Subject: Robotic mowers for tenants' gardens

We buy grounds equipment for a group of municipal housing companies. Our caretakers look after thousands of small lawns between buildings, and many have no mains socket. We plan to tender for about 4,000 robotic lawn mowers a year. They must work without a perimeter wire, because a caretaker sets one down, starts it and carries it on to the next garden.

A lawn is up to 200 m², with slopes up to 40%. It may end at flush paving, a fence, a tree or a step down. The mower should find all of these by itself. We want a cut at least 220 mm wide that leaves the grass 40 to 50 mm high, with some adjustment by hand tool.

One charge must last 2.5 hours. Our depots have chargers that give 29.4 V at 2 A through a 5.5 × 2.5 mm barrel plug, and the mower must take these.

It travels on van shelves with 600 × 450 × 250 mm clear, and may weigh 9 kg at most. People will snatch it up by one side with one hand, so allow for a pull of 150 N there. They will also set it down hard on paving.

It stays out in sun and rain, so we ask for IP44. EN 50636-2-107 applies. We want a stop control that anyone can find and hit from above, and the blade must stand still within 2 seconds.

Bids are judged on repair too. Our depots must be able to change blade, wheels and battery with ordinary hand tools.

---

**Grip on a wet bank**

I start with the slope, since it decides the drive. At 8 kg the mower weighs 78 N. On 40% the downhill pull is 29 N, and I add about 7 N for rolling in grass. That is 18 N a side, or 1.5 N m at wheels of 81 mm radius.

Two driven wheels and two castors would be lighter. But a mower that reverses instead of turning round has its driven axle uphill half the time. With the centre of mass about 100 mm up and the axles 168 mm apart, that axle then carries (84 − 40)/168, about a quarter of the weight. It would need a grip coefficient near 1.5 for the slope alone, which wet grass doesn't give. With all four wheels driven, 0.5 is enough, rolling included. The tyres get 18 lugs, 15.5 mm deep.

Steering is by skidding. With a sideways friction of 0.6, the four wheels resist with 78 × 0.6 × 0.084 = 4 N m. Over a track of 307 mm that is 13 N a side, or 1 N m. Turning on the slope therefore takes 2.5 N m a side for a moment.

One motor per wheel would be simple, but a planetary gearmotor with encoder and plug is 115 mm long, and only 194 mm lie between the two gear cases. Two motors can't face each other on one line. So I use one motor a side, and turn the second unit half round. The motors then pass the central blade motor with 6.5 mm to spare.

The steel pinion has 18 teeth of module 1.5. It drives one wheel gear of 28 teeth directly, and the other through two idlers of 35. Two idlers are needed, because with one the wheels would turn against each other. The gearbox gives 3 N m, so the wheels get 3 × 28/18 = 4.7 N m before losses. I count on 4 N m at the peak and 2 continuously. The electronics limit the current to the gearbox's rating, so one jammed wheel sees 4.7 N m: 224 N on a tooth, or about 53 MPa at the root. Wheel gears are glass-filled polyamide, for the sake of their driving flats, and idlers are acetal. A jam at the far wheel bends their teeth with about 50 MPa, against a yield near 65; their fatigue has to be worked out before release, and the current limit lowered if it governs. At 35 rpm the mower runs 18 m/min.

Each stainless axle runs in two 6000 bearings, 21.7 mm apart. For a hard landing on one wheel I take three times the weight, 240 N. The tyre's middle is 27.5 mm outside the outer bearing, so the axle bends with 6.6 N m, or 67 MPa on 10 mm, against a yield of about 190. The outer bearing takes 240 × 49.2/21.7 = 544 N, well within its static rating of about 1,960 N.

**Finding the edge without a wire**

Plain satellite positioning wanders by metres between buildings, so the mower has to feel its surroundings. It crosses the lawn at random, and both ends carry the same sensors.

Six capacitive probes, three at each end, hang to 29 mm above the soil. The lowest cut is 42 mm, so their tips stand in grass and notice paving. They cover only the middle, 66 mm either side. When the mower runs along an edge, the blade can hang nearly 60 mm over it unnoticed. The blade is at least 42 mm up and clears the paving, but the mower should find it. The aprons between the wheels lie outside the blade's tips, so each must carry a probe too; its sealed lead has to be worked out.

For fences and trees I considered a shell that floats on springs. But the shell must seal the chassis and carry the 150 N pull. Separate bumper bars at both ends leave it fixed. Each bar slides 8 mm against two springs, with 6 N at rest and 12 N at full stroke. Magnets report the movement through the closed wall. The springs take up only 0.07 J of the mower's 0.36 J, and the rest goes into the stops.

For steps, a small roller on an arm runs 126 mm outside each wheel's axle line. It can fall 38 mm. The arm slopes 14°, so a leading roller of 18 mm radius climbs an edge of at most 18 × (1 − sin 14°) = 13.6 mm. A hard edge between that and the bumper's underside at 68 mm stops the mower through the arm. The polyamide arm has a deep web for this, but it is a weak spot. It must be worked out for the blow of the mower's 0.36 J and for the wheels' peak push of about 100 N, and the firmware must turn back when they stall.

**Blade, feet and water**

A brushless motor drives the blade directly at 4,000 rpm, with 0.2 N m rated and 0.4 at the peak. A belt would let the motor stand aside, but it adds a spindle with bearings of its own. The hardened stainless star sweeps 249 mm. Its aluminium hub slides 3 mm up or down on the shaft and is locked by one set screw.

The blade's inertia is about 0.0012 kg m², so stopping within 2 s takes 0.0012 × 419/2 = 0.25 N m on average. Shorted windings and air drag must supply that. The stop button, 44 mm across in the middle of the top, trips a latch that shorts all three motors whatever the firmware does. Foils in the handles do the job of sensing a lifting hand. They miss a lift by the bumper, so a fallen step roller shorts the blade motor too, again whatever the firmware does; the blade therefore also pauses at steps. If the mower is turned upside down, the rollers swing back, so the firmware starts the blade again only when all six probes feel grass.

Combs with gaps of 9 to 10 mm guard the ends, down to 30 mm. An apron on each gear cover guards the side between the wheels, down to about 22 mm. The aprons are the lowest fixed parts, so a sharp hump can ground the mower. How far their edge can rise within the standard's foot test is still to be settled.

Two ribs, 12 mm high, tie the blade motor's collar to both side walls, so that the motor rocks less. I estimate its rocking speeds at 3,000 and 6,300 rpm. The blade passes the first on the way up and must not be held below 3,500. Both need measuring on a moulded tub, and the ribs another depth if either lies near 4,000.

Battery, main board and sensor boards sit in one tub of glass-filled polypropylene. A foam seal closes the shell, lip seals the shafts, and O-rings the screw towers; a membrane lets the tub breathe.

**Supply and leads**

The charger's 29.4 V means seven lithium-ion cells in series. Three in parallel give 25.9 V × 6.9 Ah = 179 Wh. I estimate an average draw of 55 W. The pack sits at one end, under a strap, and the main board at the other. Every lead ends in a keyed plug there, and none crosses a moving joint. The leads to the shell lie in loops, so that it can be tipped aside.

**Making 4,000 a year**

That volume pays for injection moulds but not for progressive dies. Tub, shell, handles, gear cases and bumpers are moulded, with draft and walls of about 3 mm. What the sun sees is mostly ASA. The handles are glass-filled polyamide. Tyres are pressed from EPDM and stretched over the rim. Blade and battery strap are laser-cut; axles, pinions and hub are turned. Motors, battery, bearings and shaft seals are bought.

The two drive units are built on the bench and screwed to the tub's sides. Blade motor, probes, feelers, bumpers, battery and board follow. The finished shell is plugged in and held by six screws from below, and wheels and blade come last. A wheel comes off with one screw and the blade with four. The battery needs the six shell screws and two more.

**Against the tender**

- Size: met, 514 × 388 × 223 mm in 600 × 450 × 250.
- Mass: met by adding up the pieces, 8.0 kg of 9.
- Cut: met, 249 mm wide (220 asked) and 42 to 48 mm high (40 to 50).
- Charger: met, 7 × 4.2 = 29.4 V, through a 5.5 × 2.5 mm socket rated for 5 A.
- Hand-tool repair: met, one screw for a wheel, four for the blade, eight for the battery.
- Slope: the torque is there, 1.5 N m needed against 2 continuous; grip is to be tested.
- 2.5 hours: 179/55 gives 3.2 hours on my estimate; to be tested.
- 200 m²: 2.5 hours sweep about 670 m² before turning losses, over three times the lawn. How evenly a random path covers it is to be tested.
- 150 N on one handle: taken as a straight built-in beam of 253 mm, a bow 7 mm deep would see about 80 MPa, a thin margin in damp polyamide. The bow is therefore 10 mm deep, which halves the stress to about 40 MPa, and its arch helps. Handle, shell and screws still need a proof pull.
- Paving: missed where the mower runs along its edge, until the aprons carry probes; met head-on, it is to be tested.
- Fences, trees and steps: to be tested, with the gaps named above.
- Hard set-down: axle and bearings carry 240 N on one wheel; wheel, gear cover and tub are to be tested.
- Stop control: met, a button 44 mm across in the middle of the top.
- IP44, EN 50636-2-107 and the 2-second stop: to be tested.
- Sun: not shown. Handles, stop button and keypad foil need UV-stabilised grades, and the battery's heat in the closed tub has to be measured.

The model that follows doesn't yet have the probes in the aprons. They hold up its release, because your lawns end at paving.

design.py (build123d, millimetres) builds the pieces and their assembly, and ends with product, the parts list, where each made piece names the folder of its shop programs. Its other words: bodies: what moves as one, the first standing still; joins: how the copies of a body hold; joints: a tree, each at 0 in the pose drawn; holds_by: the pair that keeps a setting, or hand, or load; stops: copies that meet at the end of a range; couples: gears, screws, belts and cables; rolls: how it runs on the floor; springs: their two ends; cables: drawn only; order: each copy with the way it comes from, and how far; show: about six seconds of the product at work; along: threaded on before the wire is fixed; bends: pressed aside as the other moves; yearly: how many are made in a year; spec: the ratings, loads, sizes and flows of such a product; drives: what moves each axis. Part 1 of 4:

FILE: design.py
"""Four-wheel-drive robotic lawn mower without a perimeter wire. The lid's end, at -x, is the front; -y is the left side."""

import functools
import math

from build123d import *


# ---- Mouldings and their screws
DRAFT = 1  # degrees
RIB_DRAFT = 0.75
SHUT_DRAFT = 3  # where steel shuts on steel
RIB = 1.8
WALL_FILLET, ROOT_FILLET, RIB_FILLET, SEAT_FILLET = 1.5, 1, 0.7, 0.5  # inside corners: between walls, round bosses, along ribs, in grooves and beds
BOSS_D, PILOT_D, CLEAR_D = 8.4, 3.4, 4.6  # for the 4.2 thread-forming housing screw
SMALL_BOSS_D, SMALL_PILOT_D, SMALL_CLEAR_D = 6.2, 2.3, 3.2  # for the 2.9 thread-forming board screw
SCREW_D, SCREW_L = 4.2, 13
SMALL_SCREW_D, SMALL_SCREW_L = 2.9, 9.5
LUG_T = 3  # what a housing screw clamps
PILOT_DEPTH = SCREW_L - LUG_T + 1
PRESS = 0.09  # by which a moulded seat is tighter than its bearing, seal or bush
MAGNET_D, MAGNET_T, LONG_MAGNET_T = 8, 3, 6
FOAM_T, FOAM_FITTED = 3, 2  # closed-cell gaskets, as cut and as squeezed
ORING_SQUEEZE = 0.78  # what is left of a cord's thickness
BOARD_T, WASHER_T = 1.6, 1

# ---- Wheels
WHEEL_R = AXLE_Z = 81
AXLE_X = 84
DISC_Y = 171  # outermost face of the wheel discs
DISC_R, DISC_T, DISC_DISH = 60, 3.2, 3.5
GROOVES, GROOVE_W, GROOVE_DEPTH, GROOVE_FROM = 18, 2.6, 1.2, 22  # they run out over the edge
RING_R = 14  # fine ring round the hub screw
RIM_R, RIM_T, RIM_RAMP = 57.5, 2.5, 25  # the tyre is drawn on over the ramp
RIM_KEYS, RIM_KEY_W, RIM_KEY_H, RIM_FLANGE_T = (-29, 0, 29), 2.4, 2, 2.4  # y of each pair of keys; the flange keeps the tyre on
RIM_FILLET = 1.2  # on both sides of the rim, and along hub and spokes
WHEEL_HUB_D, WHEEL_HUB_L, WHEEL_BORE, WHEEL_PLAY, SPOKES = 15.6, 22, 10, 0.1, 6
DRIVE_PIN_D, DRIVE_PIN_L, DRIVE_PIN_WALL, DRIVE_PIN_AT = 4, 30, 0.8, 20  # ISO 8752 spring pin, so far from the axle's end
DRIVE_SLOT_W, DRIVE_SLOT_WALL = DRIVE_PIN_D + 0.1, 2.6
TYRE_W, TYRE_BAND_R, TYRE_SHOULDER = 32, 63, 10
TYRE_BORE_R = RIM_R - 1.4  # as moulded: it is stretched over the rim
LUGS, LUG_TIP, LUG_ROOT_R, LUG_GAP_R = 18, 8, 65.5, 7
WHEEL_SCREW_HEAD, WHEEL_SCREW_L = 16, 10

# ---- Shell: control points of the lines that run along it, from an end to the middle
SHELL_T = 2.8
CROWN = [(225, 0, 84), (213, 0, 174), (142, 0, 203), (96, 0, 197), (54, 0, 207), (0, 0, 207)]
CREASE = [(212, 98, 84), (203, 93, 162), (153, 84, 209), (89, 79, 194), (56, 77, 205), (0, 77, 205)]
SHOULDER_IN = [(207, 100, 84), (199, 97, 158), (150, 86, 206), (90, 79, 192), (54, 83, 196), (0, 81, 184)]
SHOULDER_OUT = [(203, 136, 84), (194, 131, 154), (155, 127, 207), (84, 137, 192), (56, 112, 190), (0, 109, 175)]
FENDER_IN = [(196, 138, 84), (191, 135, 152), (148, 128, 197), (89, 136, 193), (53, 128, 190), (0, 126, 159)]
FENDER_OUT = [(190, 175, 84), (187, 174, 151), (139, 174, 180), (95, 174, 204), (52, 174, 183), (0, 175, 155)]
SKIRT = [(171, 176, 84), (167, 176, 140), (133, 176, 156), (92, 175, 194), (51, 175, 163), (0, 178, 131)]
SHELL_LINES = (CROWN, CREASE, SHOULDER_IN, SHOULDER_OUT, FENDER_IN, FENDER_OUT, SKIRT)
SHELL_ROUNDS = {1: 4, 3: 4, 5: 9}  # blends along the crease, the shoulder and the fender's edge
SHELL_VALLEYS = {2: 1, 4: 1}  # blends at the feet of those two steps, on the outside only: about half the wall in radius
SHELL_STATIONS = 17
ARCH_R, ARCH_CUSP_Z = 92, 139
SHELL_HEM = [(96, 90), (99, 94.5), (200, 103.5)]  # y, z of the lower edge at both ends
KEYPAD_R, KEYPAD_Z, FOIL_T = 58.5, 207.5, 0.2
PLATEAU_Z, PLATEAU_R, PLATEAU_FLANK, PLATEAU_FALL = 210, 63.5, 30, 4  # raised field round keypad and lid
PLATEAU_BREAK_X, PLATEAU_ROUND = -30, 5
PLATEAU_NOSE = [(-88, 55), (-105, 47), (-114, 28), (-117, 0)]
NOTCH_X, NOTCH_Z, NOTCH_W = (-152, -116), 188, (13, 19)  # finger notch ahead of the lid
KEY_X = 42
DRAIN_W = 8  # lets the rain out of the keypad's recess, behind the lid
KEY_H, KEY_HOLE_D, LAMP_HOLE_D = 13, 16, 4  # under the foil
LAMPS = [(x, 40) for x in (-15, -5, 5, 15)]  # under the foil
KEYPAD_BOARD_R, KEYPAD_BOARD_Z, KEYPAD_SCREW_R = 53, KEYPAD_Z - KEY_H - 0.3, 39  # top face of the board
KEYPAD_SCREW_ANGLES = (45, 135, 225, 305)  # one is offset, so that the board fits one way only

# ---- Stop button
BUTTON_D, BUTTON_Z, BUTTON_T, BUTTON_TRAVEL = 44, 215.5, 2, 4
BUTTON_FLANGE_D, BUTTON_SKIRT, BUTTON_STEM_D, BUTTON_STEM_Z = 48, 4, 11.6, -1  # from the top of the flange
SEAL_BEAD, SEAL_SKIN, SEAL_FOLD_R, SEAL_RIM = (21.5, 24, 1.8), 0.9, 27.2, (32.6, 2)  # diaphragm: bead's radii and height, fold's middle, rim's radius and thickness
COLLAR_R, COLLAR_H = (30.3, 32.8), 4.5  # under the shell, on the diaphragm's rim
CUP_T, CUP_WINDOW_D, CUP_EAR_W, CUP_EAR_T = 2, 10.6, 12, 2
FLANGE_Z = KEYPAD_Z - SHELL_T
CUP_FLOOR_Z = FLANGE_Z - BUTTON_SKIRT - BUTTON_TRAVEL
CUP_RIM_Z = FLANGE_Z - COLLAR_H - ORING_SQUEEZE * SEAL_RIM[1]
STOP_SPRING = dict(wire=1, outer=16, active_coils=4, free_length=29, fitted_length=BUTTON_Z - BUTTON_T - CUP_FLOOR_Z)

# ---- Socket lid and its frame, on a terrace that falls toward the front
LID_AT = Location((-90, 0, 202.3), (0, -5, 0))
FRAME_T, WING_H, LID_H, LID_T = 2.2, 5.2, 8.4, 2
LID_PLAN = [(-29, 0), (-23, 29), (12, 33), (16, 22)]
WING_PLAN = [(-24, 29.5), (-14, 47), (3, 54), (12, 33.5)]
HINGE_X, HINGE_Z, HINGE_W, HINGE_L = 21, 5.4, 30, 40
HINGE_PIN_D, HINGE_PIN_L, HINGE_PIN_WALL = 3, 16, 0.3  # ISO 13337 spring pin
HINGE_GRIP_D, HINGE_GRIP_L = 2.94, 4  # where the lid grips each pin
KNUCKLE_R = LID_H - HINGE_Z
LID_STOP, LID_STOP_T = (3.6, 1.4), 2.6  # edge of the wall that stops the lid, from the hinge, and its thickness
LID_OPEN = math.degrees(math.atan2(*LID_STOP) + math.acos(KNUCKLE_R / math.hypot(*LID_STOP)))
SOCKET_X, SOCKET_NECK, SOCKET_FLATS, SOCKET_L, SOCKET_NUT_H = -5, 12, 11, 14, 4.3  # DC barrel socket 5.5 x 2.5

# ---- Handles
HANDLE_TOP, HANDLE_T, HANDLE_WALL = 222.5, 10, 2.6
HANDLE_IN, HANDLE_OUT, HANDLE_CORNER = 129, 152, 24
ELBOW_X, ELBOW_Z, FOOT_FALL = 112, 195.5, 16
FOOT_HEEL, FOOT_TOE = (119, 87), (142, 90)
FOOT_SCREWS, FOOT_SCREW_Z = [(128.5, 106), (126.5, 118)], 173
FOOT_WIRE, FOOT_WIRE_D, HANDLE_WIRE_D, HANDLE_FOIL_W = (121, 129), 8, 2.2, 10  # the lead's plug passes the hole

# ---- Chassis tub
TUB_X, TUB_Y, TUB_R, TUB_T, TUB_ROUND = 173, 93, 16, 3, 4  # half length and half width at the floor
FLOOR_Z, TUB_TOP = 62, 140
FLOOR_TOP = FLOOR_Z + TUB_T
FLOOR_RIB_X, FLOOR_RIB_T, FLOOR_RIB_H = 12.5, 2, 12  # from wall to wall through the blade motor's collar, so that the motor doesn't rock
SEAL_LINE, SEAL_W, SEAL_T, SEAL_Z = 2.5, 4, 4, 136  # the cover seal's middle lies so far outside the floor's outline
RIM_OUT, RIM_Z = 6.5, 133.5
TONGUE_W, TONGUE_Z = 1.8, 138.7
TOWERS = [(x, s * y) for x, y in ((-114, 76), (0, 71), (114, 76)) for s in (-1, 1)]
TOWER_Z, TOWER_D, TOWER_BORE, TOWER_CUP_H, TOWER_ORING = 174.4, 14.4, 9, 3, (8, 1.5)
NOSE_ANGLE, NOSE_L, NOSE_ROUND, NOSE_PLAY = 15, 1.6, 0.3, 0.3  # lead-in of the shell's bosses into their O-rings, ISO 3601-2
TOWER_RING_Z = TOWER_Z + NOSE_L  # the ring lies on a ledge, above the lead-in
PAD_Y, MOTOR_HOLE_D, MOTOR_PAD_D = 95, 37, 47
GROMMET_X, GROMMET_Z = -100, 145  # in a notch of the shell's inner wall
GROMMET_NOTCH_W, GROMMET_PANEL, GROMMET_LAP, GROMMET_FLANGE = 8, 1.8, 2, 1.5
VENT_AT, VENT_D = (-100, 0), 12
MAIN_BOARD_X, MAIN_BOARD_Z, MAIN_BOARD_L, MAIN_BOARD_W = -100, 122, 100, 126
MAIN_BOARD_SCREWS = [(x, y) for x in (-125, -81) for y in (-57, 0, 57)]
SENSOR_BOARD_X, SENSOR_BOARD_Y, SENSOR_BOARD_Z = (133, 168), 86, 77
PROBES = [(140, -66), (158, 0), (140, 66)]
PROBE_D, PROBE_TIP_Z, PROBE_FLANGE_D, ELECTRODE_AF, ELECTRODE_L, ELECTRODE_TAP = 13.6, 29, 22, 7, 30, 10
PROBE_HOLE_D, PROBE_ORING, WAVE_WASHER_T = 4.4, (15, 1.5), 0.5
FEELER_SENSOR_X = 159
LEG_X, LEG_Y, LEG_Z = (120, 157), 80, 28  # hollow legs that carry the feelers' pivots
COMB_X, COMB_TEETH, COMB_PITCH, COMB_T, COMB_ROOT_L, COMB_TIP_L = 133, 9, 12.5, 3.4, 13, 5  # guards the blade at each end, and lets the grass through
COMB_TIP_Z, COMB_WALL_Z = 30, 54

# ---- Keyed plugs, in their boards' coordinates
MAIN_PLUGS = dict(battery=(43, 49), charger=(4, 56), left_motor=(44, 28), right_motor=(44, 7), blade=(43, -21), blade_hall=(44, -51))
MAIN_PLUGS |= dict(keypad=(-8, -56), front=(-44, 16), rear=(-44, -16), left_handle=(-44, -47), right_handle=(-44, 47))
SENSOR_PLUG, KEYPAD_PLUG, PLUG_H = (142, -30), (-12, -41), 9

# ---- Battery: 21 cells of 18 x 65
BATTERY_X, BATTERY_SIZE = 102, (56, 131, 70)
STRAP_X, STRAP_W, STRAP_T, STRAP_R, STRAP_Z = 96, 16, 0.91, 1.5, 76
STRAP_HALF, STRAP_SCREW_Y, STRAP_END_Y, STRAP_HOLE_D = 66.5, 80, 88, 5.2
STRAP_TOP = FLOOR_TOP + BATTERY_SIZE[2] + FOAM_FITTED  # its underside, which squeezes the cushion

# ---- Wheel drive units: x along the mower, y up from the axles, z outward from the case's back
CASE_Y = PAD_Y + FOAM_FITTED
CASE_T, CASE_DEPTH = 3, 25
MODULE, PRESSURE_ANGLE, BACKLASH = 1.5, 20, 0.15
TOOTH_FILLET = 0.38 * MODULE  # at the roots of the moulded gears' teeth, as in ISO 53 profile A
PINION_TEETH, IDLER_TEETH, GEAR_TEETH = 18, 35, 28
GEAR_Z, GEAR_W, GEAR_HUB_L, GEAR_WEB, GEAR_RIM, GEAR_PLAY = 20.3, 8, 8.6, 3, 3, 0.4  # GEAR_Z: their middle plane
MOTOR_ANGLE, IDLER_ANGLE = 154, 16  # from the two axles to the pinion and to the far idler
CASE_END_R, CASE_MID, CASE_MID_R = 26.5, (39, 13), 32
CASE_EARS, EAR_D, EAR_Z = [(s * x, y) for x, y in ((88, 39), (118, -11)) for s in (-1, 1)], 14.4, 10.4
COVER_SCREWS = [(-112, 17), (-53, -17.5), (-11, 35.5), (53, -17.5), (112, 17)]
COVER_RIB_H = (5, 4)  # along and across
INNER_COVER_SCREWS, COVER_ORING = COVER_SCREWS[1:-1], (4.5, 1)  # those that stand inside the gasket
BEARING_D, BEARING_OD, BEARING_W, BEARING_RING_D = 10, 26, 8, 15.1  # 6000-2RS C3
LIP_SEAL_OD, LIP_SEAL_W = 22, 7
LIP_SEAL_Z = CASE_DEPTH + BEARING_W + 2
IDLER_PIN_D, IDLER_PIN_L, IDLER_PIN_Z, IDLER_HUB_D = 6, 22, 8, 11.4
IDLER_SEAT_D = IDLER_PIN_D - 0.05
AXLE_PLAY, AXLE_CHAMFER = 0.3, 0.6  # the inner bearing floats so far off the case's back
AXLE_SEAT_D, AXLE_D = BEARING_D + 0.004, BEARING_D - 0.02  # bearing seats k5; the outer bearing slips over the rest
AXLE_COLLAR_D, AXLE_COLLAR_AF, AXLE_THREAD_L = 12.5, 10.5, 12
AXLE_Z0 = CASE_T + AXLE_PLAY
AXLE_L = round(DISC_Y - DISC_DISH + WHEEL_PLAY - CASE_Y - AXLE_Z0, 1)  # its end stands proud of the disc, so that the screw seats on steel
AXLE_COLLAR = (BEARING_W, CASE_DEPTH - AXLE_Z0)
GEAR_SEAT = GEAR_Z - GEAR_HUB_L / 2 - GEAR_PLAY
GEARBOX_D, GEARBOX_L, CAN_L, ENCODER_L = 36, 39.5, 57, 14
GEARBOX_BOSS_D, GEARBOX_PCD, GEARBOX_TAP, GEARBOX_PLUG = 22, 28, 7, 7
GEARBOX_SHAFT_D, GEARBOX_SHAFT_L, GEARBOX_SHAFT_TAP = 8, 20, 9
SHAFT_KEY_W, SHAFT_KEY_L, SHAFT_KEY_R, KEYWAY_R = 2, 14, 4.8, 5  # DIN 6885 key 2 x 2
PINION_Z, PINION_HUB_D, PINION_HUB_L, PINION_L = 3.5, 20, 8, 20.5
PINION_RECESS_D, PINION_SEAT, PINION_WASHER_T = 12, 16.8, 0.8
APRON_Y, APRON_Z, APRON_T, APRON_HALF = 131.5, 22, 2.8, (80, 50)  # guards the blade between the wheels: inner face, lower edge, half length above and below

# ---- Blade drive
BLADE_R, BLADE_T, CUT_HEIGHT, HEIGHT_TRAVEL = 125, 1.52, 45, 3
BLADE_ROOT, BLADE_TIP, BLADE_EDGE_L, BLADE_ROOT_R = (34, 34), (124, 13), 72, 12  # ends of an arm's edge, its sharp length, the round between two arms
BLADE_BEVEL, BLADE_LAND = 25, 0.2
BLADE_PCD, BLADE_SCREW_D, BLADE_HOLE_D, SPIGOT_D, SPIGOT_H = 32, 5, 5.5, 18, 1.4
HUB_FLANGE_D, HUB_FLANGE_T, HUB_D, HUB_L, HUB_SCREW_Z, HUB_SCREW_L = 44, 7, 22, 19, 10, 8
HUB_RECESS_D, HUB_RECESS_Z, HUB_CHAMFER = 13, 5, 0.4
HUB_Z = CUT_HEIGHT + BLADE_T
SPINDLE_D, SPINDLE_FLAT, SPINDLE_STUD_L = 8, 3, 7.5  # solid, with an M4 stud at its end
BLADE_TURN = 45  # the height set screw faces the gap between two arms
SPINDLE_END_Z = HUB_Z + HUB_RECESS_Z - HEIGHT_TRAVEL
MOUNT_Z, MOUNT_T, MOUNT_R, MOUNT_HOLE_D = 78, 3.5, 33, 54
MOUNT_SCREWS = [(x, y) for x in (-20, 20) for y in (-34, 34)]
MOUNT_ORING, BLADE_MOTOR_ORING = (55, 2), (46, 1.5)
MOUNT_SEAL_Z = 70
BLADE_MOTOR_D, BLADE_MOTOR_L, BLADE_MOTOR_PILOT_D, BLADE_MOTOR_PCD, BLADE_MOTOR_TAP = 57, 68, 25, 38, 8
BLADE_MOTOR_Z = MOUNT_Z + MOUNT_T

# ---- Bumpers
BUMPER_TRAVEL, BUMPER_T, BUMPER_FLARE = 8, 2.6, 6
BUMPER_BACK_X, BUMPER_FOOT_Z, BAR_Z, BUMPER_HEEL = 182, 68, 87, 9
BAR_X, BAR_END_X, STEP_Y = 255, 246, 101  # front face at the lower edge
LOBE_AT, LOBE_R, LOBE_Z, LOBE_RISE = (212, 149), 45, 92, 5
BUMPER_RIM, BUMPER_ROUND, STEP_W, PAD_T, BAR_PAD_X = 8.5, 4, 4, 1.5, 210
BAR_UNDER = BAR_Z - PAD_T - BUMPER_T
BUMPER_MAGNET, BUMPER_MAGNET_Z = (189, 22), 76
BUMPER_RIBS = (22, 41, 84, 128, 160)
BRACKET_Y, BRACKET_W, BRACKET_T, BRACKET_X, BRACKET_KEEL_Z, BRACKET_NOSE_Z = 62, 34, 2.4, (153, 176, 234), 54, 70
BRACKET_SCREWS = [(163, -9), (163, 9)]
GUIDE_X, GUIDE_D, GUIDE_PLAY = 194, 9, 0.4
GUIDE_TOP = BAR_Z - PAD_T + GUIDE_PLAY
BUMPER_SPRING_X = 208
BUMPER_SPRING = dict(wire=0.6, outer=8, active_coils=7, free_length=30, fitted_length=23)
TROUGH_W = BUMPER_SPRING["outer"] + 0.5
BUMPER_SPRING_Z = BAR_UNDER - TROUGH_W / 2
TAB_W, TAB_PLAY, SLOT_W = 12, 3, 9.5  # a hit on a corner swings the bar about the far post

# ---- Drop feelers
ROLLER_X, ROLLER_R, ROLLER_W, ROLLER_LUGS, ROLLER_LUG_W, ROLLER_ROOT_R = 210, 18, 15.6, 10, 3.6, 14.5
FEELER_X, FEELER_Z, FEELER_Y = 130, 38, 108  # pivot, on the face of its boss
FEELER_L = math.hypot(ROLLER_X - FEELER_X, FEELER_Z - ROLLER_R)
FEELER_ANGLE = math.degrees(math.atan2(FEELER_Z - ROLLER_R, ROLLER_X - FEELER_X))
FEELER_LIFT, FEELER_DROP = 24, 31  # degrees: the roller rises 34 and falls 38
FEELER_W, FEELER_T, FEELER_CRANK, FEELER_REACH = 13, 4, (40, 58), 43
WEB_T, WEB_H, WEB_STOP_R = 4, 8, 27  # on the arm's inner side; near the pivot it is deeper, and meets the peg
TAIL_L, TAIL_D, TAIL_Z, PEG_D, PEG_Y = 47, 12, -11.5, 10, 115  # the tail stands square to the arm, with the peg between them
PIVOT_L, PIVOT_PLAY = 20, 0.2
PIVOT = dict(d=8, thread=6, long=11, neck=(4.58, 2.6), head=(13, 5.5), socket=(4, 3.3))  # ISO 7379 shoulder screw 8 x 20, M6
ROLLER_PIN = dict(d=6, thread=5, long=9.5, neck=(3.86, 2.4), head=(10, 4.5), socket=(3, 2.4))  # ISO 7379 shoulder screw 6 x 20, M5
PIVOT_BOSS_D, PIVOT_HUB_D, ROLLER_BOSS_D = 16, 14, 12
PIVOT_INSERT_D, PIVOT_INSERT_L, PIVOT_INSERT_HEAD = 8, 12.7, (10, 1.3)  # M6 headed heat-set insert
INSERT_D, INSERT_L = 6, 8  # M5 heat-set insert
BUSH_OD, BUSH_L, BUSH_FLANGE_D, BUSH_FLANGE_T = 10, 6, 14, 2

UP = (Align.CENTER, Align.CENTER, Align.MIN)
DOWN = (Align.CENTER, Align.CENTER, Align.MAX)
LEFT, FAR = Location(Plane.XZ), 400  # the left side, looking outward; a reach beyond the mower
HALF_TURNS = (Location(), Rot(0, 0, 180))


def tan(degrees):
    return math.tan(math.radians(degrees))


def polar(r, degrees, about=(0, 0)):
    return about[0] + r * math.cos(math.radians(degrees)), about[1] + r * math.sin(math.radians(degrees))


def bearing_to(a, b):
    return math.degrees(math.atan2(b[1] - a[1], b[0] - a[0]))


def both_sides(points):
    return [*points, *[(x, -y) for x, y in points[::-1] if y]]


def rod(d, z0, z1, mode=Mode.ADD):
    """A plain cylinder between two heights."""
    with Locations((0, 0, min(z0, z1))):
        Cylinder(d / 2, abs(z1 - z0), align=UP, mode=mode)


def post(d, root, tip, mode=Mode.ADD, draft=RIB_DRAFT):
    """A boss or a cored hole: d across at its tip, and wider toward its root."""
    wide = d / 2 + abs(tip - root) * tan(draft)
    with Locations((0, 0, min(root, tip))):
        Cone(*((wide, d / 2) if root < tip else (d / 2, wide)), abs(tip - root), align=UP, mode=mode)


def boss(d, root, tip, r=ROOT_FILLET):
    """A post that stands on a flat face, with its root rounded."""
    high = abs(tip - root)
    reach = d / 2 + high * tan(RIB_DRAFT) + r * tan(45 - RIB_DRAFT / 2)
    with BuildSketch(Plane.XZ, mode=Mode.PRIVATE) as section:
        with BuildLine():
            flank, toe = polar(r, 180 + RIB_DRAFT, (reach, r)), (reach, 0)
            Polyline(toe, (0, 0), (0, high), (d / 2, high), flank)
            RadiusArc(toe, flank, r)
        make_face()
    body = Solid.revolve(section.sketch.face(), 360, Axis.Z)
    add(Pos(0, 0, root) * (body if tip > root else body.mirror(Plane.XY)))


def pilot(d, mouth, floor):
    """A cored hole that narrows from its mouth."""
    post(d + 0.1 - 2 * abs(floor - mouth) * tan(RIB_DRAFT), mouth, floor, Mode.SUBTRACT)


def insert_seat(mouth):
    """The straight seat of a threaded insert, which opens upward, and room for the screw's tip."""
    rod(INSERT_D, mouth - INSERT_L, mouth, Mode.SUBTRACT)
    post(INSERT_D - 0.8, mouth - INSERT_L, mouth - ROLLER_PIN["long"] - 1.5, Mode.SUBTRACT, 3)
    lead_in(INSERT_D, mouth, -1)


def lead_in(d, z, way, size=0.5):
    """Chamfers the mouth at z of a bore that runs on up (1) or down (-1)."""
    post(d, z, z + way * size, Mode.SUBTRACT, 45)


def o_ring_groove(size, face, way):
    """The groove of a face seal, which runs up (1) or down (-1) from the height face."""
    bore, cord = size
    with BuildSketch(Plane.XY.offset(face), mode=Mode.PRIVATE) as groove:
        Circle(bore / 2 + 1.35 * cord)
        Circle(bore / 2, mode=Mode.SUBTRACT)
    extrude(groove.sketch, way * ORING_SQUEEZE * cord, mode=Mode.SUBTRACT)


def drafted(outline, root, tip, draft=DRAFT):
    """The outline at the height root, narrowing toward tip."""
    body = Solid.extrude(outline.face(), (0, 0, abs(tip - root)))
    body = body.draft([f for f in body.faces() if abs(f.normal_at().Z) < 0.5], Plane.XY, draft)
    return Pos(0, 0, root) * (body if tip > root else body.mirror(Plane.XY))


def polygon(points):
    return Face(Wire.make_polygon(points))


def across(profile, plane=Plane.XZ, reach=FAR):
    """A profile drawn right through, square to its plane."""
    return Solid.extrude(plane.offset(-reach) * profile.face(), plane.z_dir * 2 * reach)


def strip(a, b, width, round_ends=False):
    with BuildSketch() as sketch:
        with Locations(((a[0] + b[0]) / 2, (a[1] + b[1]) / 2)):
            (SlotCenterToCenter if round_ends else Rectangle)(math.dist(a, b), width, rotation=bearing_to(a, b))
    return sketch.sketch


def rib(a, b, root, tip, t=RIB):
    add(drafted(strip(a, b, t), root, tip, RIB_DRAFT))


def top_rim(builder):
    """The edges round all that looks upward."""
    top = [e for f in builder.faces() if f.normal_at().Z > 0.6 for e in f.edges()]
    return [e for e in top if sum(e.is_same(other) for other in top) == 1]


def corners(builder, way, where):
    """The edges along which two faces meet in a sharp inside (1) or outside (-1) corner, if their middle lies so."""
    met, found = {}, []
    for face in builder.faces():
        for edge in face.edges():
            other, middle = met.setdefault(edge, face), edge @ 0.5
            if other is not face and where(middle) and way * other.normal_at(middle).cross(face.normal_at(middle)).dot(edge % 0.5) > 0.2:
                found.append(edge)
    return found


def inside_corners(builder, where=lambda at: True):
    return corners(builder, 1, where)


def outside_corners(builder, where=lambda at: True):
    return corners(builder, -1, where)


def flatted(d, af):
    with BuildSketch() as sketch:
        Circle(d / 2)
        Rectangle(af, 2 * d, mode=Mode.INTERSECT)
    return sketch.sketch


def turned(points, plane=Plane.XZ):
    """A section of radius and height, to be revolved."""
    return plane * polygon(points)


def tangent(centre_a, r_a, centre_b, r_b):
    """The ends of the line that touches both circles on its right."""
    way = bearing_to(centre_a, centre_b) + math.degrees(math.acos((r_a - r_b) / math.dist(centre_a, centre_b)))
    return polar(r_a, way, centre_a), polar(r_b, way, centre_b)


def wrapped(circles):
    """The outline that is wrapped round circles (centre, radius), which are listed clockwise."""
    runs = [tangent(*a, *b) for a, b in zip(circles, circles[1:] + circles[:1])]
    with BuildSketch() as sketch:
        with BuildLine():
            for before, run, (_, r) in zip(runs[-1:] + runs, runs, circles):
                RadiusArc(before[1], run[0], r)
                Line(*run)
        make_face()
    return sketch.sketch


# ======== Shell, handles and controls


def on_line(points, t):
    n = len(points) - 1
    return sum((Vector(p) * math.comb(n, k) * t**k * (1 - t) ** (n - k) for k, p in enumerate(points)), Vector())


def shell_section(t, inset):
    """The edges across the shell at station t (0 at an end, 1 in the middle), inset from its outside."""
    angle = math.pi / 2 * t * (2 - t)
    out, side = Vector(math.cos(angle), 0, math.sin(angle)), Vector(0, 1, 0)
    corners = [on_line(line, t) for line in SHELL_LINES]
    corners[0] = corners[0] * 2 - corners[1] + side * corners[1].Y  # the crown's control point
    moved = []
    for k, line in enumerate(SHELL_LINES):
        run = on_line(line, t + 0.001) - on_line(line, t - 0.001)
        facing = Vector(run.Z, 0, -run.X).normalized().dot(out)
        spans = [b - a for a, b in zip(corners, corners[1:])][max(k - 1, 0) : k + 1]
        normals = [Vector(s.dot(out) * facing, -s.Y).normalized() for s in spans]
        mitre = (normals[0] + normals[-1]) / (1 + normals[0].dot(normals[-1])) if k else Vector(0, -1)
        moved.append(corners[k] + (side * mitre.X + out * (mitre.Y / facing)) * inset)
    spans, last = [], None
    blends = {k: max(r - inset, 1.5) for k, r in SHELL_ROUNDS.items()} | ({} if inset else SHELL_VALLEYS)
    for k in range(1, len(moved)):
        if r := blends.get(k):
            a, b = (moved[k] + v.normalized() * (r / math.hypot(1, r / (0.7 * v.length))) for v in (moved[k - 1] - moved[k], moved[k + 1] - moved[k]))
            spans += [(last, a)] * bool(last) + [(a, moved[k], b)]
            last = b
        else:
            spans.append((last, moved[k]))
            last = moved[k]
    flip = lambda p: Vector(p.X, -p.Y, p.Z)
    crown = (flip(spans[0][0]), moved[0], spans[0][0])
    return [tuple(map(flip, s[::-1])) for s in spans[::-1]] + [crown] + spans


def closed(spans):
    """A wire through the spans, with straight lines where they don't meet."""
    edges = []
    for span, following in zip(spans, spans[1:] + spans[:1]):
        edges.append(Edge.make_bezier(*span) if len(span) > 2 else Edge.make_line(*span))
        if (span[-1] - following[0]).length > 1e-6:
            edges.append(Edge.make_line(span[-1], following[0]))
    return Wire(edges)


STATIONS = [k / (SHELL_STATIONS - 1) for k in range(SHELL_STATIONS)]


@functools.cache
def shell_wall():
    """The rear half of the plain wall."""
    return Solid.make_loft([closed(shell_section(t, 0) + [s[::-1] for s in shell_section(t, SHELL_T)[::-1]]) for t in STATIONS])


@functools.cache
def shell_core():
    """All that lies under the middle of the rear half's wall: bosses and ribs end there."""
    sections = []
    for t in STATIONS:
        spans = shell_section(t, SHELL_T / 2)
        hem = spans[-1][-1]
        x, z = polar(10, 90 * t, (0, CROWN[0][2]))
        sections.append(closed(spans + [(Vector(x, hem.Y, z), Vector(x, -hem.Y, z))]))
    return Solid.make_loft(sections)


def wheel_arches():
    """All that lies under the two arches, across the whole width."""
    hub = (AXLE_X, AXLE_Z)
    start = tangent((0, ARCH_CUSP_Z), 0, hub, ARCH_R)[1]
    with BuildSketch() as profile:
        with BuildLine():
            Polyline(start, (0, ARCH_CUSP_Z), (0, 0), (AXLE_X + ARCH_R, 0), (AXLE_X + ARCH_R, AXLE_Z))
            RadiusArc(start, (AXLE_X + ARCH_R, AXLE_Z), ARCH_R)
        make_face()
        mirror(about=Plane.YZ)
    return across(profile.sketch)


def shell_hem():
    """All that lies under the lower edge of the shell's ends."""
    edge = [*SHELL_HEM, (SHELL_HEM[-1][0], 0)]
    return across(polygon([*edge, *[(-y, z) for y, z in edge[::-1]]]), Plane.YZ)


def tub_outline(grow):
    with BuildSketch() as sketch:
        RectangleRounded(2 * (TUB_X + grow), 2 * (TUB_Y + grow), TUB_R + grow)
    return sketch.sketch


def plateau_outline(grow):
    corner, wing, cheek, nose = PLATEAU_NOSE
    start = tangent(corner, 0, (0, 0), PLATEAU_R)[1]
    with BuildSketch() as sketch:
        with BuildLine():
            side = Line(start, corner)
            Spline(corner, wing, cheek, nose, tangents=(side % 1, (0, -1)))
            RadiusArc(start, (PLATEAU_R, 0), PLATEAU_R)
            mirror(about=Plane.XZ)
        make_face()
        if grow:
            offset(amount=grow)
    return sketch.sketch


def plateau(inset, foot):
    """The raised field that carries the keypad, from the height foot up."""
    top, ease = PLATEAU_Z - inset, 20
    grow = (top - foot) * tan(PLATEAU_FLANK) - inset
    with BuildPart() as field:
        loft([Pos(0, 0, foot) * plateau_outline(grow), Pos(0, 0, top + 1) * plateau_outline(-inset - tan(PLATEAU_FLANK))], ruled=True)
        with BuildSketch(Plane.XZ) as profile:
            with BuildLine():
                knee = (PLATEAU_BREAK_X - ease, top - ease * tan(PLATEAU_FALL))
                low = (-FAR, top - (FAR + PLATEAU_BREAK_X) * tan(PLATEAU_FALL))
                Polyline(knee, low, (-FAR, 0), (FAR, 0), (FAR, top), (PLATEAU_BREAK_X + ease, top))
                Bezier(knee, (PLATEAU_BREAK_X, top), (PLATEAU_BREAK_X + ease, top))
            make_face()
        extrude(amount=FAR, both=True, mode=Mode.INTERSECT)
        fillet(top_rim(field), PLATEAU_ROUND - inset)
    return field.part


def terrace(grow):
    """The room over the terrace on which the lid's frame lies."""
    back = HINGE_X + LID_STOP[0] + LID_STOP_T + 0.5
    plan = [(back, HINGE_L / 2 + 2), (WING_PLAN[3][0] + 1.5, WING_PLAN[3][1] + 1), (WING_PLAN[2][0] + 1, WING_PLAN[2][1] + 1), (-3, 68), (-40, 68)]
    with BuildSketch() as outline:
        add(polygon(both_sides(plan)[::-1]))
        offset(amount=grow + 12 * tan(8), kind=Kind.INTERSECTION)
    return LID_AT * drafted(outline.sketch, 12 - grow, -grow, 8)


def finger_notch(grow):
    (front, back), (narrow, wide) = NOTCH_X, NOTCH_W
    plan = both_sides([(front, narrow / 2 + grow), (back + grow, wide / 2 + grow)])
    with BuildPart() as room:
        add(drafted(polygon(plan), PLATEAU_Z, NOTCH_Z - grow, 3))
        fillet(outside_corners(room, lambda at: at.Z < PLATEAU_Z - 1), ROOT_FILLET + grow)
    return room.part


def foot_z(x):
    return ELBOW_Z - (x - ELBOW_X) * tan(FOOT_FALL)


def under_foot(depth):
    """All that lies lower than so far under the top of a handle's rear foot."""
    return across(polygon([(0, 0), (FAR, 0), (FAR, foot_z(FAR) - depth), (0, foot_z(0) - depth)]))


def under_handle(depth):
    """All that lies lower than so far under a handle's top face."""
    end = FOOT_TOE[0] + 20
    with BuildSketch() as profile:
        with BuildLine():
            ThreePointArc((-ELBOW_X, ELBOW_Z - depth), (0, HANDLE_TOP - depth), (ELBOW_X, ELBOW_Z - depth))
            Polyline((ELBOW_X, ELBOW_Z - depth), (end, foot_z(end) - depth), (end, 0), (-end, 0), (-end, foot_z(end) - depth), (-ELBOW_X, ELBOW_Z - depth))
        make_face()
        fillet(profile.vertices().group_by(Axis.Y)[-1], 40)
    return across(profile.sketch)


def handle_outline(grow):
    half = [(ELBOW_X, HANDLE_IN), FOOT_HEEL, FOOT_TOE, (FOOT_TOE[0] - 7, HANDLE_OUT)]
    with BuildSketch() as sketch:
        add(polygon(half + [(-x, y) for x, y in half[::-1]]))
        fillet(sketch.vertices().group_by(Axis.Y)[-1], HANDLE_CORNER)
        fillet(sketch.vertices().filter_by(lambda v: abs(v.Y - HANDLE_IN) < 0.1 and abs(v.X) < ELBOW_X + 1), 1)
        if grow:
            offset(amount=grow, kind=Kind.INTERSECTION)
    return sketch.sketch


def foot_seat(grow):
    """The recess for a handle's rear foot on the right side."""
    (hx, hy), (tx, ty) = FOOT_HEEL, FOOT_TOE
    plan = [(hx - grow, hy - grow), (tx + grow, ty - grow), (tx - 5 + grow, HANDLE_IN + 6), (ELBOW_X - 1 - grow, HANDLE_IN + 6)]
    return drafted(polygon(plan), PLATEAU_Z, FOOT_SCREW_Z - 5, DRAFT) - under_foot(HANDLE_T + grow - 1)


def notch(grow, foot):
    """The outline of a grommet's notch about its lead, down to the height foot."""
    r, low = GROMMET_NOTCH_W / 2 + grow, foot - GROMMET_Z
    with BuildSketch() as sketch:
        with BuildLine():
            ThreePointArc((-r, 0), (0, r), (r, 0))
            Polyline((r, 0), (r - low * tan(SHUT_DRAFT), low), (low * tan(SHUT_DRAFT) - r, low), (-r, 0))
        make_face()
    return sketch.sketch


NOSE_D = BOSS_D - 2 * NOSE_L * tan(NOSE_ANGLE)


def sealing_boss():
    """A boss for a shell screw. Its nose is thinner than the O-ring's bore, and opens the greased ring without cutting it."""
    with BuildPart() as part:
        post(BOSS_D, PLATEAU_Z, TOWER_RING_Z)
        post(NOSE_D, TOWER_RING_Z, TOWER_Z, draft=NOSE_ANGLE)
        fillet(part.edges().filter_by(GeomType.CIRCLE).group_by(Axis.Z)[1], NOSE_L)
        fillet(part.edges().group_by(Axis.Z)[0], NOSE_ROUND)
    return part.part


@functools.cache
def make_shell():
    seat_play, well = 1, BOSS_D + 1.2
    with BuildPart() as tongue:  # inner wall that presses on the cover seal
        high = PLATEAU_Z - TONGUE_Z
        flare = TONGUE_W / 2 + high * tan(RIB_DRAFT)
        add(drafted(tub_outline(SEAL_LINE + flare), PLATEAU_Z, TONGUE_Z, RIB_DRAFT))
        add(drafted(tub_outline(SEAL_LINE - TONGUE_W / 2 + tan(RIB_DRAFT)), TONGUE_Z - 1, PLATEAU_Z + 1, RIB_DRAFT), mode=Mode.SUBTRACT)
        add(shell_core(), mode=Mode.INTERSECT)
    with BuildPart() as inside:  # what else hangs from the rear half's wall
        with Locations(*[at for at in TOWERS if at[0] >= 0]):
            add(sealing_boss())
        for piece in (foot_seat(seat_play + SHELL_T), drafted(strip(*FOOT_SCREWS, well + 2 * HANDLE_WALL, True), ELBOW_Z - 3, FOOT_SCREW_Z - LUG_T)):
            add([piece, piece.mirror(Plane.XZ)])
        add(shell_core(), mode=Mode.INTERSECT)
    with BuildPart() as recess:
        add(foot_seat(seat_play))
        fillet(outside_corners(recess, lambda at: at.Z < PLATEAU_Z - 1), ROOT_FILLET)
    with BuildPart() as half:
        add(shell_wall())
        add([wheel_arches(), shell_hem()], mode=Mode.SUBTRACT)
        add(tongue.part)
        fillet(inside_corners(half, tongue.part.is_inside), SHELL_T / 2)
        add(inside.part)
        at_heel = lambda at: FOOT_HEEL[1] - 5 < abs(at.Y) < FOOT_TOE[1] + 6
        fillet(inside_corners(half, lambda at: inside.part.is_inside(at) and abs(at.Y) < HANDLE_IN and not at_heel(at)), RIB_FILLET)
        fillet(ShapeList(inside_corners(half, at_heel)).filter_by(GeomType.LINE).group_by(SortBy.LENGTH)[-1], RIB_FILLET)
        for piece in (recess.part, drafted(strip(*FOOT_SCREWS, well, True), ELBOW_Z, FOOT_SCREW_Z)):
            add([piece, piece.mirror(Plane.XZ)], mode=Mode.SUBTRACT)
        with Locations(*both_sides(FOOT_SCREWS)):
            rod(CLEAR_D, FOOT_SCREW_Z - LUG_T, FOOT_SCREW_Z, Mode.SUBTRACT)
        with Locations(*both_sides([FOOT_WIRE])):  # for the handle's wire, and a drain
            rod(FOOT_WIRE_D, FOOT_SCREW_Z, ELBOW_Z, Mode.SUBTRACT)
    core = shell_core().mirror(Plane.YZ)
    with BuildPart() as field:
        add(plateau(0, NOTCH_Z))
        add([core, shell_core()], mode=Mode.SUBTRACT)
    with BuildPart() as hollow:  # the room under the raised field
        add(plateau(SHELL_T, NOTCH_Z))
        post(2 * (KEYPAD_R + 1.5), PLATEAU_Z, FLANGE_Z, Mode.SUBTRACT, PLATEAU_FLANK)
        fillet(outside_corners(hollow, lambda at: at.Z > NOTCH_Z + 1), ROOT_FILLET)
        add(terrace(SHELL_T), mode=Mode.SUBTRACT)
        fillet(outside_corners(hollow, lambda at: at.Z > NOTCH_Z + 1 and at.X < PLATEAU_NOSE[0][0]), RIB_FILLET)
        add(finger_notch(SHELL_T), mode=Mode.SUBTRACT)
        with Locations(*[at for at in TOWERS if not at[0]]):  # the middle bosses run up through it
            add(sealing_boss(), mode=Mode.SUBTRACT)
    with BuildPart() as shell:
        add([half.part, half.part.mirror(Plane.YZ)])
        add(field.part)
        add([hollow.part, terrace(0)], mode=Mode.SUBTRACT)
        add(finger_notch(SHELL_T) & core)
        add(finger_notch(0), mode=Mode.SUBTRACT)
        post(2 * KEYPAD_R, PLATEAU_Z + 1, KEYPAD_Z, Mode.SUBTRACT, 10)
        add(drafted(strip((2 - KEYPAD_R, 0), (-KEYPAD_R - DRAIN_W, 0), DRAIN_W), PLATEAU_Z + 1, KEYPAD_Z, 10), mode=Mode.SUBTRACT)
        post(2 * COLLAR_R[1], KEYPAD_Z - 1, FLANGE_Z - COLLAR_H)  # collar that clamps the button's diaphragm
        post(2 * COLLAR_R[0], FLANGE_Z - COLLAR_H, FLANGE_Z, Mode.SUBTRACT)
        fillet(inside_corners(shell, lambda at: math.hypot(at.X, at.Y) < COLLAR_R[1] + 1), ROOT_FILLET)
        post(BUTTON_D + 1, KEYPAD_Z, FLANGE_Z, Mode.SUBTRACT)
        with Locations(*[polar(KEYPAD_SCREW_R, a) for a in KEYPAD_SCREW_ANGLES]):
            boss(SMALL_BOSS_D, FLANGE_Z, KEYPAD_BOARD_Z + CUP_EAR_T)
            pilot(SMALL_PILOT_D, KEYPAD_BOARD_Z + CUP_EAR_T, FLANGE_Z)
        for d, places in ((KEY_HOLE_D, [(-KEY_X, 0), (KEY_X, 0)]), (LAMP_HOLE_D, LAMPS)):
            with Locations(*places):
                rod(d, KEYPAD_Z - SHELL_T, KEYPAD_Z, Mode.SUBTRACT)
        for x, y in TOWERS:
            with Locations((x, y)):
                pilot(PILOT_D, TOWER_Z, on_line(CREASE, 0.52 if x else 1).Z - SHELL_T - 0.5)
        with Locations((LID_AT * Pos(SOCKET_X, 0, 0)).position):
            rod(SOCKET_NECK + 0.8, -2 * SHELL_T, SHELL_T, Mode.SUBTRACT)
        for place in GROMMETS:  # the handles' leads are laid in sideways
            extrude(place * notch(0, TONGUE_Z - 1), GROMMET_PANEL, both=True, mode=Mode.SUBTRACT)
    return shell.part


@functools.cache
def make_handle():
    low = FOOT_SCREW_Z
    with BuildPart() as channel:
        add(drafted(handle_outline(-HANDLE_WALL), low, HANDLE_TOP, RIB_DRAFT))
        add(under_handle(HANDLE_WALL + 0.4), mode=Mode.INTERSECT)
    with BuildPart() as handle:
        add(drafted(handle_outline(0), low, HANDLE_TOP + 1, RIB_DRAFT))
        add(under_handle(0), mode=Mode.INTERSECT)
        add(under_handle(HANDLE_T), mode=Mode.SUBTRACT)
        fillet(top_rim(handle), 1.5)
        add(channel.part, mode=Mode.SUBTRACT)
        for x, y in FOOT_SCREWS:
            with Locations((x, y), (-x, y)):
                post(BOSS_D, foot_z(x) - 1.8, low)
                pilot(PILOT_D, low, low + PILOT_DEPTH)
    return handle.part


def make_handle_foil():
    with BuildPart() as foil:  # senses the hand
        with Locations((0, (HANDLE_IN + HANDLE_OUT) / 2)):
            Box(2 * (ELBOW_X - 4), HANDLE_FOIL_W, FAR, align=UP)
        add(under_handle(HANDLE_WALL + 0.4), mode=Mode.INTERSECT)
        add(under_handle(HANDLE_WALL + 0.7), mode=Mode.SUBTRACT)
    return foil.part


def make_keypad_foil():
    """Printed on its back, with clear windows over the lamps; the print is left off."""
    with BuildPart() as foil:
        with BuildSketch():
            Circle(KEYPAD_R - 0.3)
            Circle(BUTTON_D / 2 + 0.4, mode=Mode.SUBTRACT)
        extrude(amount=FOIL_T)
    return foil.part


def magnet_seat(mouth, floor, long=MAGNET_T):
    """A magnet's pocket that opens downward, and the cored hole behind it."""
    rod(MAGNET_D + 0.1, mouth, mouth + long, Mode.SUBTRACT)
    post(MAGNET_D - 1.4, mouth + long, floor, Mode.SUBTRACT)
    lead_in(MAGNET_D + 0.1, mouth, 1, 0.3)


def make_stop_button():
    """It is free to rock. Pressed at its very edge, its middle still sinks 2; the stop acts at about 1."""
    high = BUTTON_Z - FLANGE_Z
    with BuildPart() as button:
        post(BUTTON_D, 0, high)
        fillet(button.edges().group_by(Axis.Z)[-1], 4)
        rod(BUTTON_FLANGE_D, -BUTTON_T, 0)
        rod(BUTTON_D, -BUTTON_SKIRT, 0)  # skirt: it carries the diaphragm and lands in the cup
        with BuildPart(mode=Mode.SUBTRACT) as room:
            post(BUTTON_D - 2 * BUTTON_T, -BUTTON_SKIRT, high - BUTTON_T)
            fillet(room.edges().group_by(Axis.Z)[-1], 2)
        post(BUTTON_STEM_D, high - 1, BUTTON_STEM_Z)  # stem for the magnet, inside the spring
        magnet_seat(BUTTON_STEM_Z, high - BUTTON_T)
    return button.part


def make_button_seal():
    """A rolling diaphragm: its bead is stretched over the button's skirt, and its rim is clamped under the shell."""
    (bore, bead, high), (edge, thick), t = SEAL_BEAD, SEAL_RIM, SEAL_SKIN
    top, rim = -BUTTON_T, (CUP_RIM_Z - FLANGE_Z - COLLAR_H) / 2
    low, spring = top - high, top - high + t
    inner = SEAL_FOLD_R - bead - 2 * t
    arch = lambda r: [(SEAL_FOLD_R - r, spring + 0.1), (SEAL_FOLD_R, spring + 0.1 + r), (SEAL_FOLD_R + r, spring + 0.1)]
    over, under = arch(inner + t), arch(inner)
    with BuildPart() as seal:
        with BuildSketch(Plane.XZ):
            with BuildLine():
                Polyline(under[0], (under[0][0], low), (bore, low), (bore, top), (bead, top), (bead, spring), (over[0][0], spring), over[0])
                ThreePointArc(*over)
                Polyline(over[2], (over[2][0], rim + thick / 2), (edge, rim + thick / 2), (edge, rim - thick / 2), (under[2][0], rim - thick / 2), under[2])
                ThreePointArc(*under)
            make_face()
        revolve(axis=Axis.Z)
    return seal.part


def make_button_cup():
    """Clamps the diaphragm, seats the spring and stops the button, so that a blow passes the board by."""
    (inner, outer), under, lip = COLLAR_R, CUP_FLOOR_Z - CUP_T, FLANGE_Z - COLLAR_H + 2
    with BuildPart() as cup:
        post(2 * (outer + 0.2 + CUP_T), under, lip)
        post(2 * (outer + 0.2), lip, CUP_RIM_Z, Mode.SUBTRACT)
        lead_in(2 * (outer + 0.25), lip, -1)
        post(2 * inner, CUP_RIM_Z, CUP_FLOOR_Z, Mode.SUBTRACT)
        post(STOP_SPRING["outer"] - 2 * STOP_SPRING["wire"] - 0.4, CUP_FLOOR_Z, CUP_FLOOR_Z + 1.5)
        post(CUP_WINDOW_D, under, CUP_FLOOR_Z + 1.5, Mode.SUBTRACT)
        with BuildSketch(Plane.XY.offset(KEYPAD_BOARD_Z)):
            for a in KEYPAD_SCREW_ANGLES:
                add(strip(polar(outer, a), polar(KEYPAD_SCREW_R + 4, a), CUP_EAR_W))
            with Locations(*[polar(KEYPAD_SCREW_R, a) for a in KEYPAD_SCREW_ANGLES]):
                Circle(SMALL_CLEAR_D / 2 + 0.1, mode=Mode.SUBTRACT)
        extrude(amount=CUP_EAR_T)
    return cup.part


def lid_outline(grow):
    nose, front, back, neck = LID_PLAN
    with BuildSketch() as sketch:
        with BuildLine():
            ThreePointArc((front[0], -front[1]), nose, front)
            Polyline(both_sides([front, back, neck]))
        make_face()
        fillet(sketch.vertices(), 4)
        if grow:
            offset(amount=grow)
    return sketch.sketch


def wing_outline(grow):
    front, bow, tip, back = WING_PLAN
    with BuildSketch() as sketch:
        with BuildLine():
            ThreePointArc(front, bow, tip)
            Polyline(tip, back, front)
        make_face()
        if grow:
            offset(amount=grow, kind=Kind.INTERSECTION)
    return sketch.sketch


def make_lid_frame():
    wall_x, wall_z = HINGE_X + LID_STOP[0], HINGE_Z + LID_STOP[1]
    lug_y, end_y = HINGE_W / 2 + 0.3, HINGE_L / 2 + 0.5
    with BuildPart() as wing:
        add(drafted(wing_outline(0), 0, WING_H, 2))
        fillet(wing.edges().group_by(Axis.Z)[-1], 1.5)
    with BuildPart() as lug:
        add(drafted(strip((HINGE_X, lug_y), (HINGE_X, end_y), 4 * KNUCKLE_R), FRAME_T, LID_H + 1))
        add(across(wrapped([((HINGE_X, HINGE_Z), KNUCKLE_R), ((HINGE_X, 0), KNUCKLE_R + 0.2)])), mode=Mode.INTERSECT)
    with BuildPart() as frame:
        front, back = WING_PLAN[0], WING_PLAN[3]
        add(drafted(polygon(both_sides([(-25.5, 14), (front[0] + 1.5, front[1] + 1), (back[0] - 1, back[1] + 0.5), (wall_x + LID_STOP_T + 0.2, end_y + 0.3)])), 0, FRAME_T, 2))
        add([wing.part, wing.part.mirror(Plane.XZ)])
        pocket = drafted(wing_outline(-LID_T), 0, WING_H - LID_T, 2)
        add([pocket, pocket.mirror(Plane.XZ)], mode=Mode.SUBTRACT)
        add([lug.part, lug.part.mirror(Plane.XZ)])
        middle = wall_x + LID_STOP_T / 2
        add(drafted(strip((middle, -end_y), (middle, end_y), LID_STOP_T + 2 * (wall_z - FRAME_T) * tan(DRAFT)), FRAME_T, wall_z))  # the open lid leans on this wall
        for s in (-1, 1):  # cheeks that tie it to the lugs
            add(drafted(strip((HINGE_X, s * (lug_y + end_y) / 2), (middle, s * (lug_y + end_y) / 2), end_y - lug_y), FRAME_T, HINGE_Z))
        with Locations(Pos(HINGE_X, 0, HINGE_Z) * LEFT):
            rod(HINGE_PIN_D, -end_y, end_y, Mode.SUBTRACT)
        extrude(Pos(SOCKET_X, 0) * flatted(SOCKET_NECK + 0.2, SOCKET_FLATS + 0.2), FRAME_T, mode=Mode.SUBTRACT)
    return frame.part

def make_lid():
    with BuildPart() as lid:
        add(drafted(lid_outline(0), FRAME_T, LID_H, 2))
        fillet(lid.edges().group_by(Axis.Z)[-1], 2.5)
        add(drafted(lid_outline(-LID_T - 0.3), FRAME_T, LID_H - LID_T, 3), mode=Mode.SUBTRACT)
        add(drafted(strip((0, 0), (HINGE_X, 0), HINGE_W + 0.4), FRAME_T, HINGE_Z, SHUT_DRAFT), mode=Mode.SUBTRACT)
        with Locations((HINGE_X, 0, HINGE_Z)):
            Box(HINGE_X - LID_PLAN[-1][0] + 3, HINGE_W, KNUCKLE_R, align=(Align.MAX, Align.CENTER, Align.MIN))
        with Locations(Pos(HINGE_X, 0, HINGE_Z) * LEFT):
            rod(2 * KNUCKLE_R, -HINGE_W / 2, HINGE_W / 2)
            for s in (-1, 1):
                tip = HINGE_L / 2 - HINGE_PIN_L
                post(HINGE_PIN_D + 0.15, s * HINGE_W / 2, s * (tip + HINGE_GRIP_L), Mode.SUBTRACT)
                rod(HINGE_GRIP_D, s * (tip + HINGE_GRIP_L), s * (tip - 0.5), Mode.SUBTRACT)
    return lid.part


# ======== Chassis


def tub_grow(z):
    return (z - FLOOR_Z) * tan(DRAFT)


def legs(inset):
    """The four legs under the tub's corners, whose outer faces run on from its sides."""
    top = FLOOR_Z + 4 + inset
    plan = [(LEG_X[0] + inset, LEG_Y + inset), (LEG_X[1] - inset, TUB_Y + tub_grow(top) - inset)]
    with BuildSketch() as outline:
        with Locations(plan[0]):
            Rectangle(plan[1][0] - plan[0][0], plan[1][1] - plan[0][1], align=Align.MIN)
        fillet(outline.vertices() if inset else outline.vertices().group_by(Axis.Y)[0], 2 if inset else TUB_ROUND)
    leg = drafted(outline.sketch, top, LEG_Z + inset)
    if inset:
        leg = leg.fillet(WALL_FILLET, leg.edges().group_by(Axis.Z)[0])
    return [turn * one for turn in HALF_TURNS for one in (leg, leg.mirror(Plane.XZ))]


def tub_room():
    with BuildPart() as room:
        add(drafted(tub_outline(tub_grow(TUB_TOP) - TUB_T), TUB_TOP, FLOOR_TOP))
        fillet(room.edges().group_by(Axis.Z)[0], WALL_FILLET)
        add(legs(TUB_T))
    return room.part


def comb():
    """The guard under the rear end: raked teeth, tied at their roots by a wall."""
    half = COMB_PITCH * (COMB_TEETH - 1) / 2
    with BuildPart() as guard:
        for k in range(COMB_TEETH):
            rib((COMB_X, k * COMB_PITCH - half), (COMB_X + COMB_ROOT_L, k * COMB_PITCH - half), FLOOR_Z, COMB_TIP_Z, COMB_T)
        add(across(polygon([(COMB_X + COMB_ROOT_L, FLOOR_Z), (COMB_X + COMB_TIP_L, COMB_TIP_Z), (FAR, COMB_TIP_Z), (FAR, FLOOR_Z)])), mode=Mode.SUBTRACT)
        rib((COMB_X + COMB_T, -half), (COMB_X + COMB_T, half), FLOOR_Z, COMB_WALL_Z, TUB_T - 0.6)
    return guard.part


def ends(points):
    return [*points, *[(-x, -y) for x, y in points]]


BRACKET_BOSSES = ends([(x, y + s * BRACKET_Y) for s in (-1, 1) for x, y in BRACKET_SCREWS])
PEG_ANGLE = (90 - FEELER_LIFT - FEELER_DROP) / 2  # from the arm at its lift, and from the tail at its drop
PEG_R = (PEG_D / 2 + WEB_T / 2 - (FEELER_Y + FEELER_REACH - PEG_Y) * tan(RIB_DRAFT)) / math.sin(math.radians(PEG_ANGLE))
PEG_AT = polar(PEG_R, FEELER_LIFT + PEG_ANGLE - FEELER_ANGLE, (FEELER_X, FEELER_Z))


def mesh_distance(a, b):
    return MODULE * (a + b) / 2


NEAR_GEAR, FAR_GEAR = (AXLE_X, 0), (-AXLE_X, 0)
PINION_AT = polar(mesh_distance(GEAR_TEETH, PINION_TEETH), MOTOR_ANGLE, NEAR_GEAR)
FAR_IDLER = polar(mesh_distance(GEAR_TEETH, IDLER_TEETH), IDLER_ANGLE, FAR_GEAR)
_a, _b, _c = mesh_distance(IDLER_TEETH, IDLER_TEETH), math.dist(FAR_IDLER, PINION_AT), mesh_distance(IDLER_TEETH, PINION_TEETH)
NEAR_IDLER = polar(_a, bearing_to(FAR_IDLER, PINION_AT) - math.degrees(math.acos((_a**2 + _b**2 - _c**2) / (2 * _a * _b))), FAR_IDLER)
MOTOR_AT = (PINION_AT[0], AXLE_Z + PINION_AT[1])
SIDES = [turn * LEFT for turn in HALF_TURNS]
GROMMETS = [Pos(GROMMET_X, 0, GROMMET_Z) * side * Pos(0, 0, TUB_Y + SEAL_LINE) for side in SIDES]
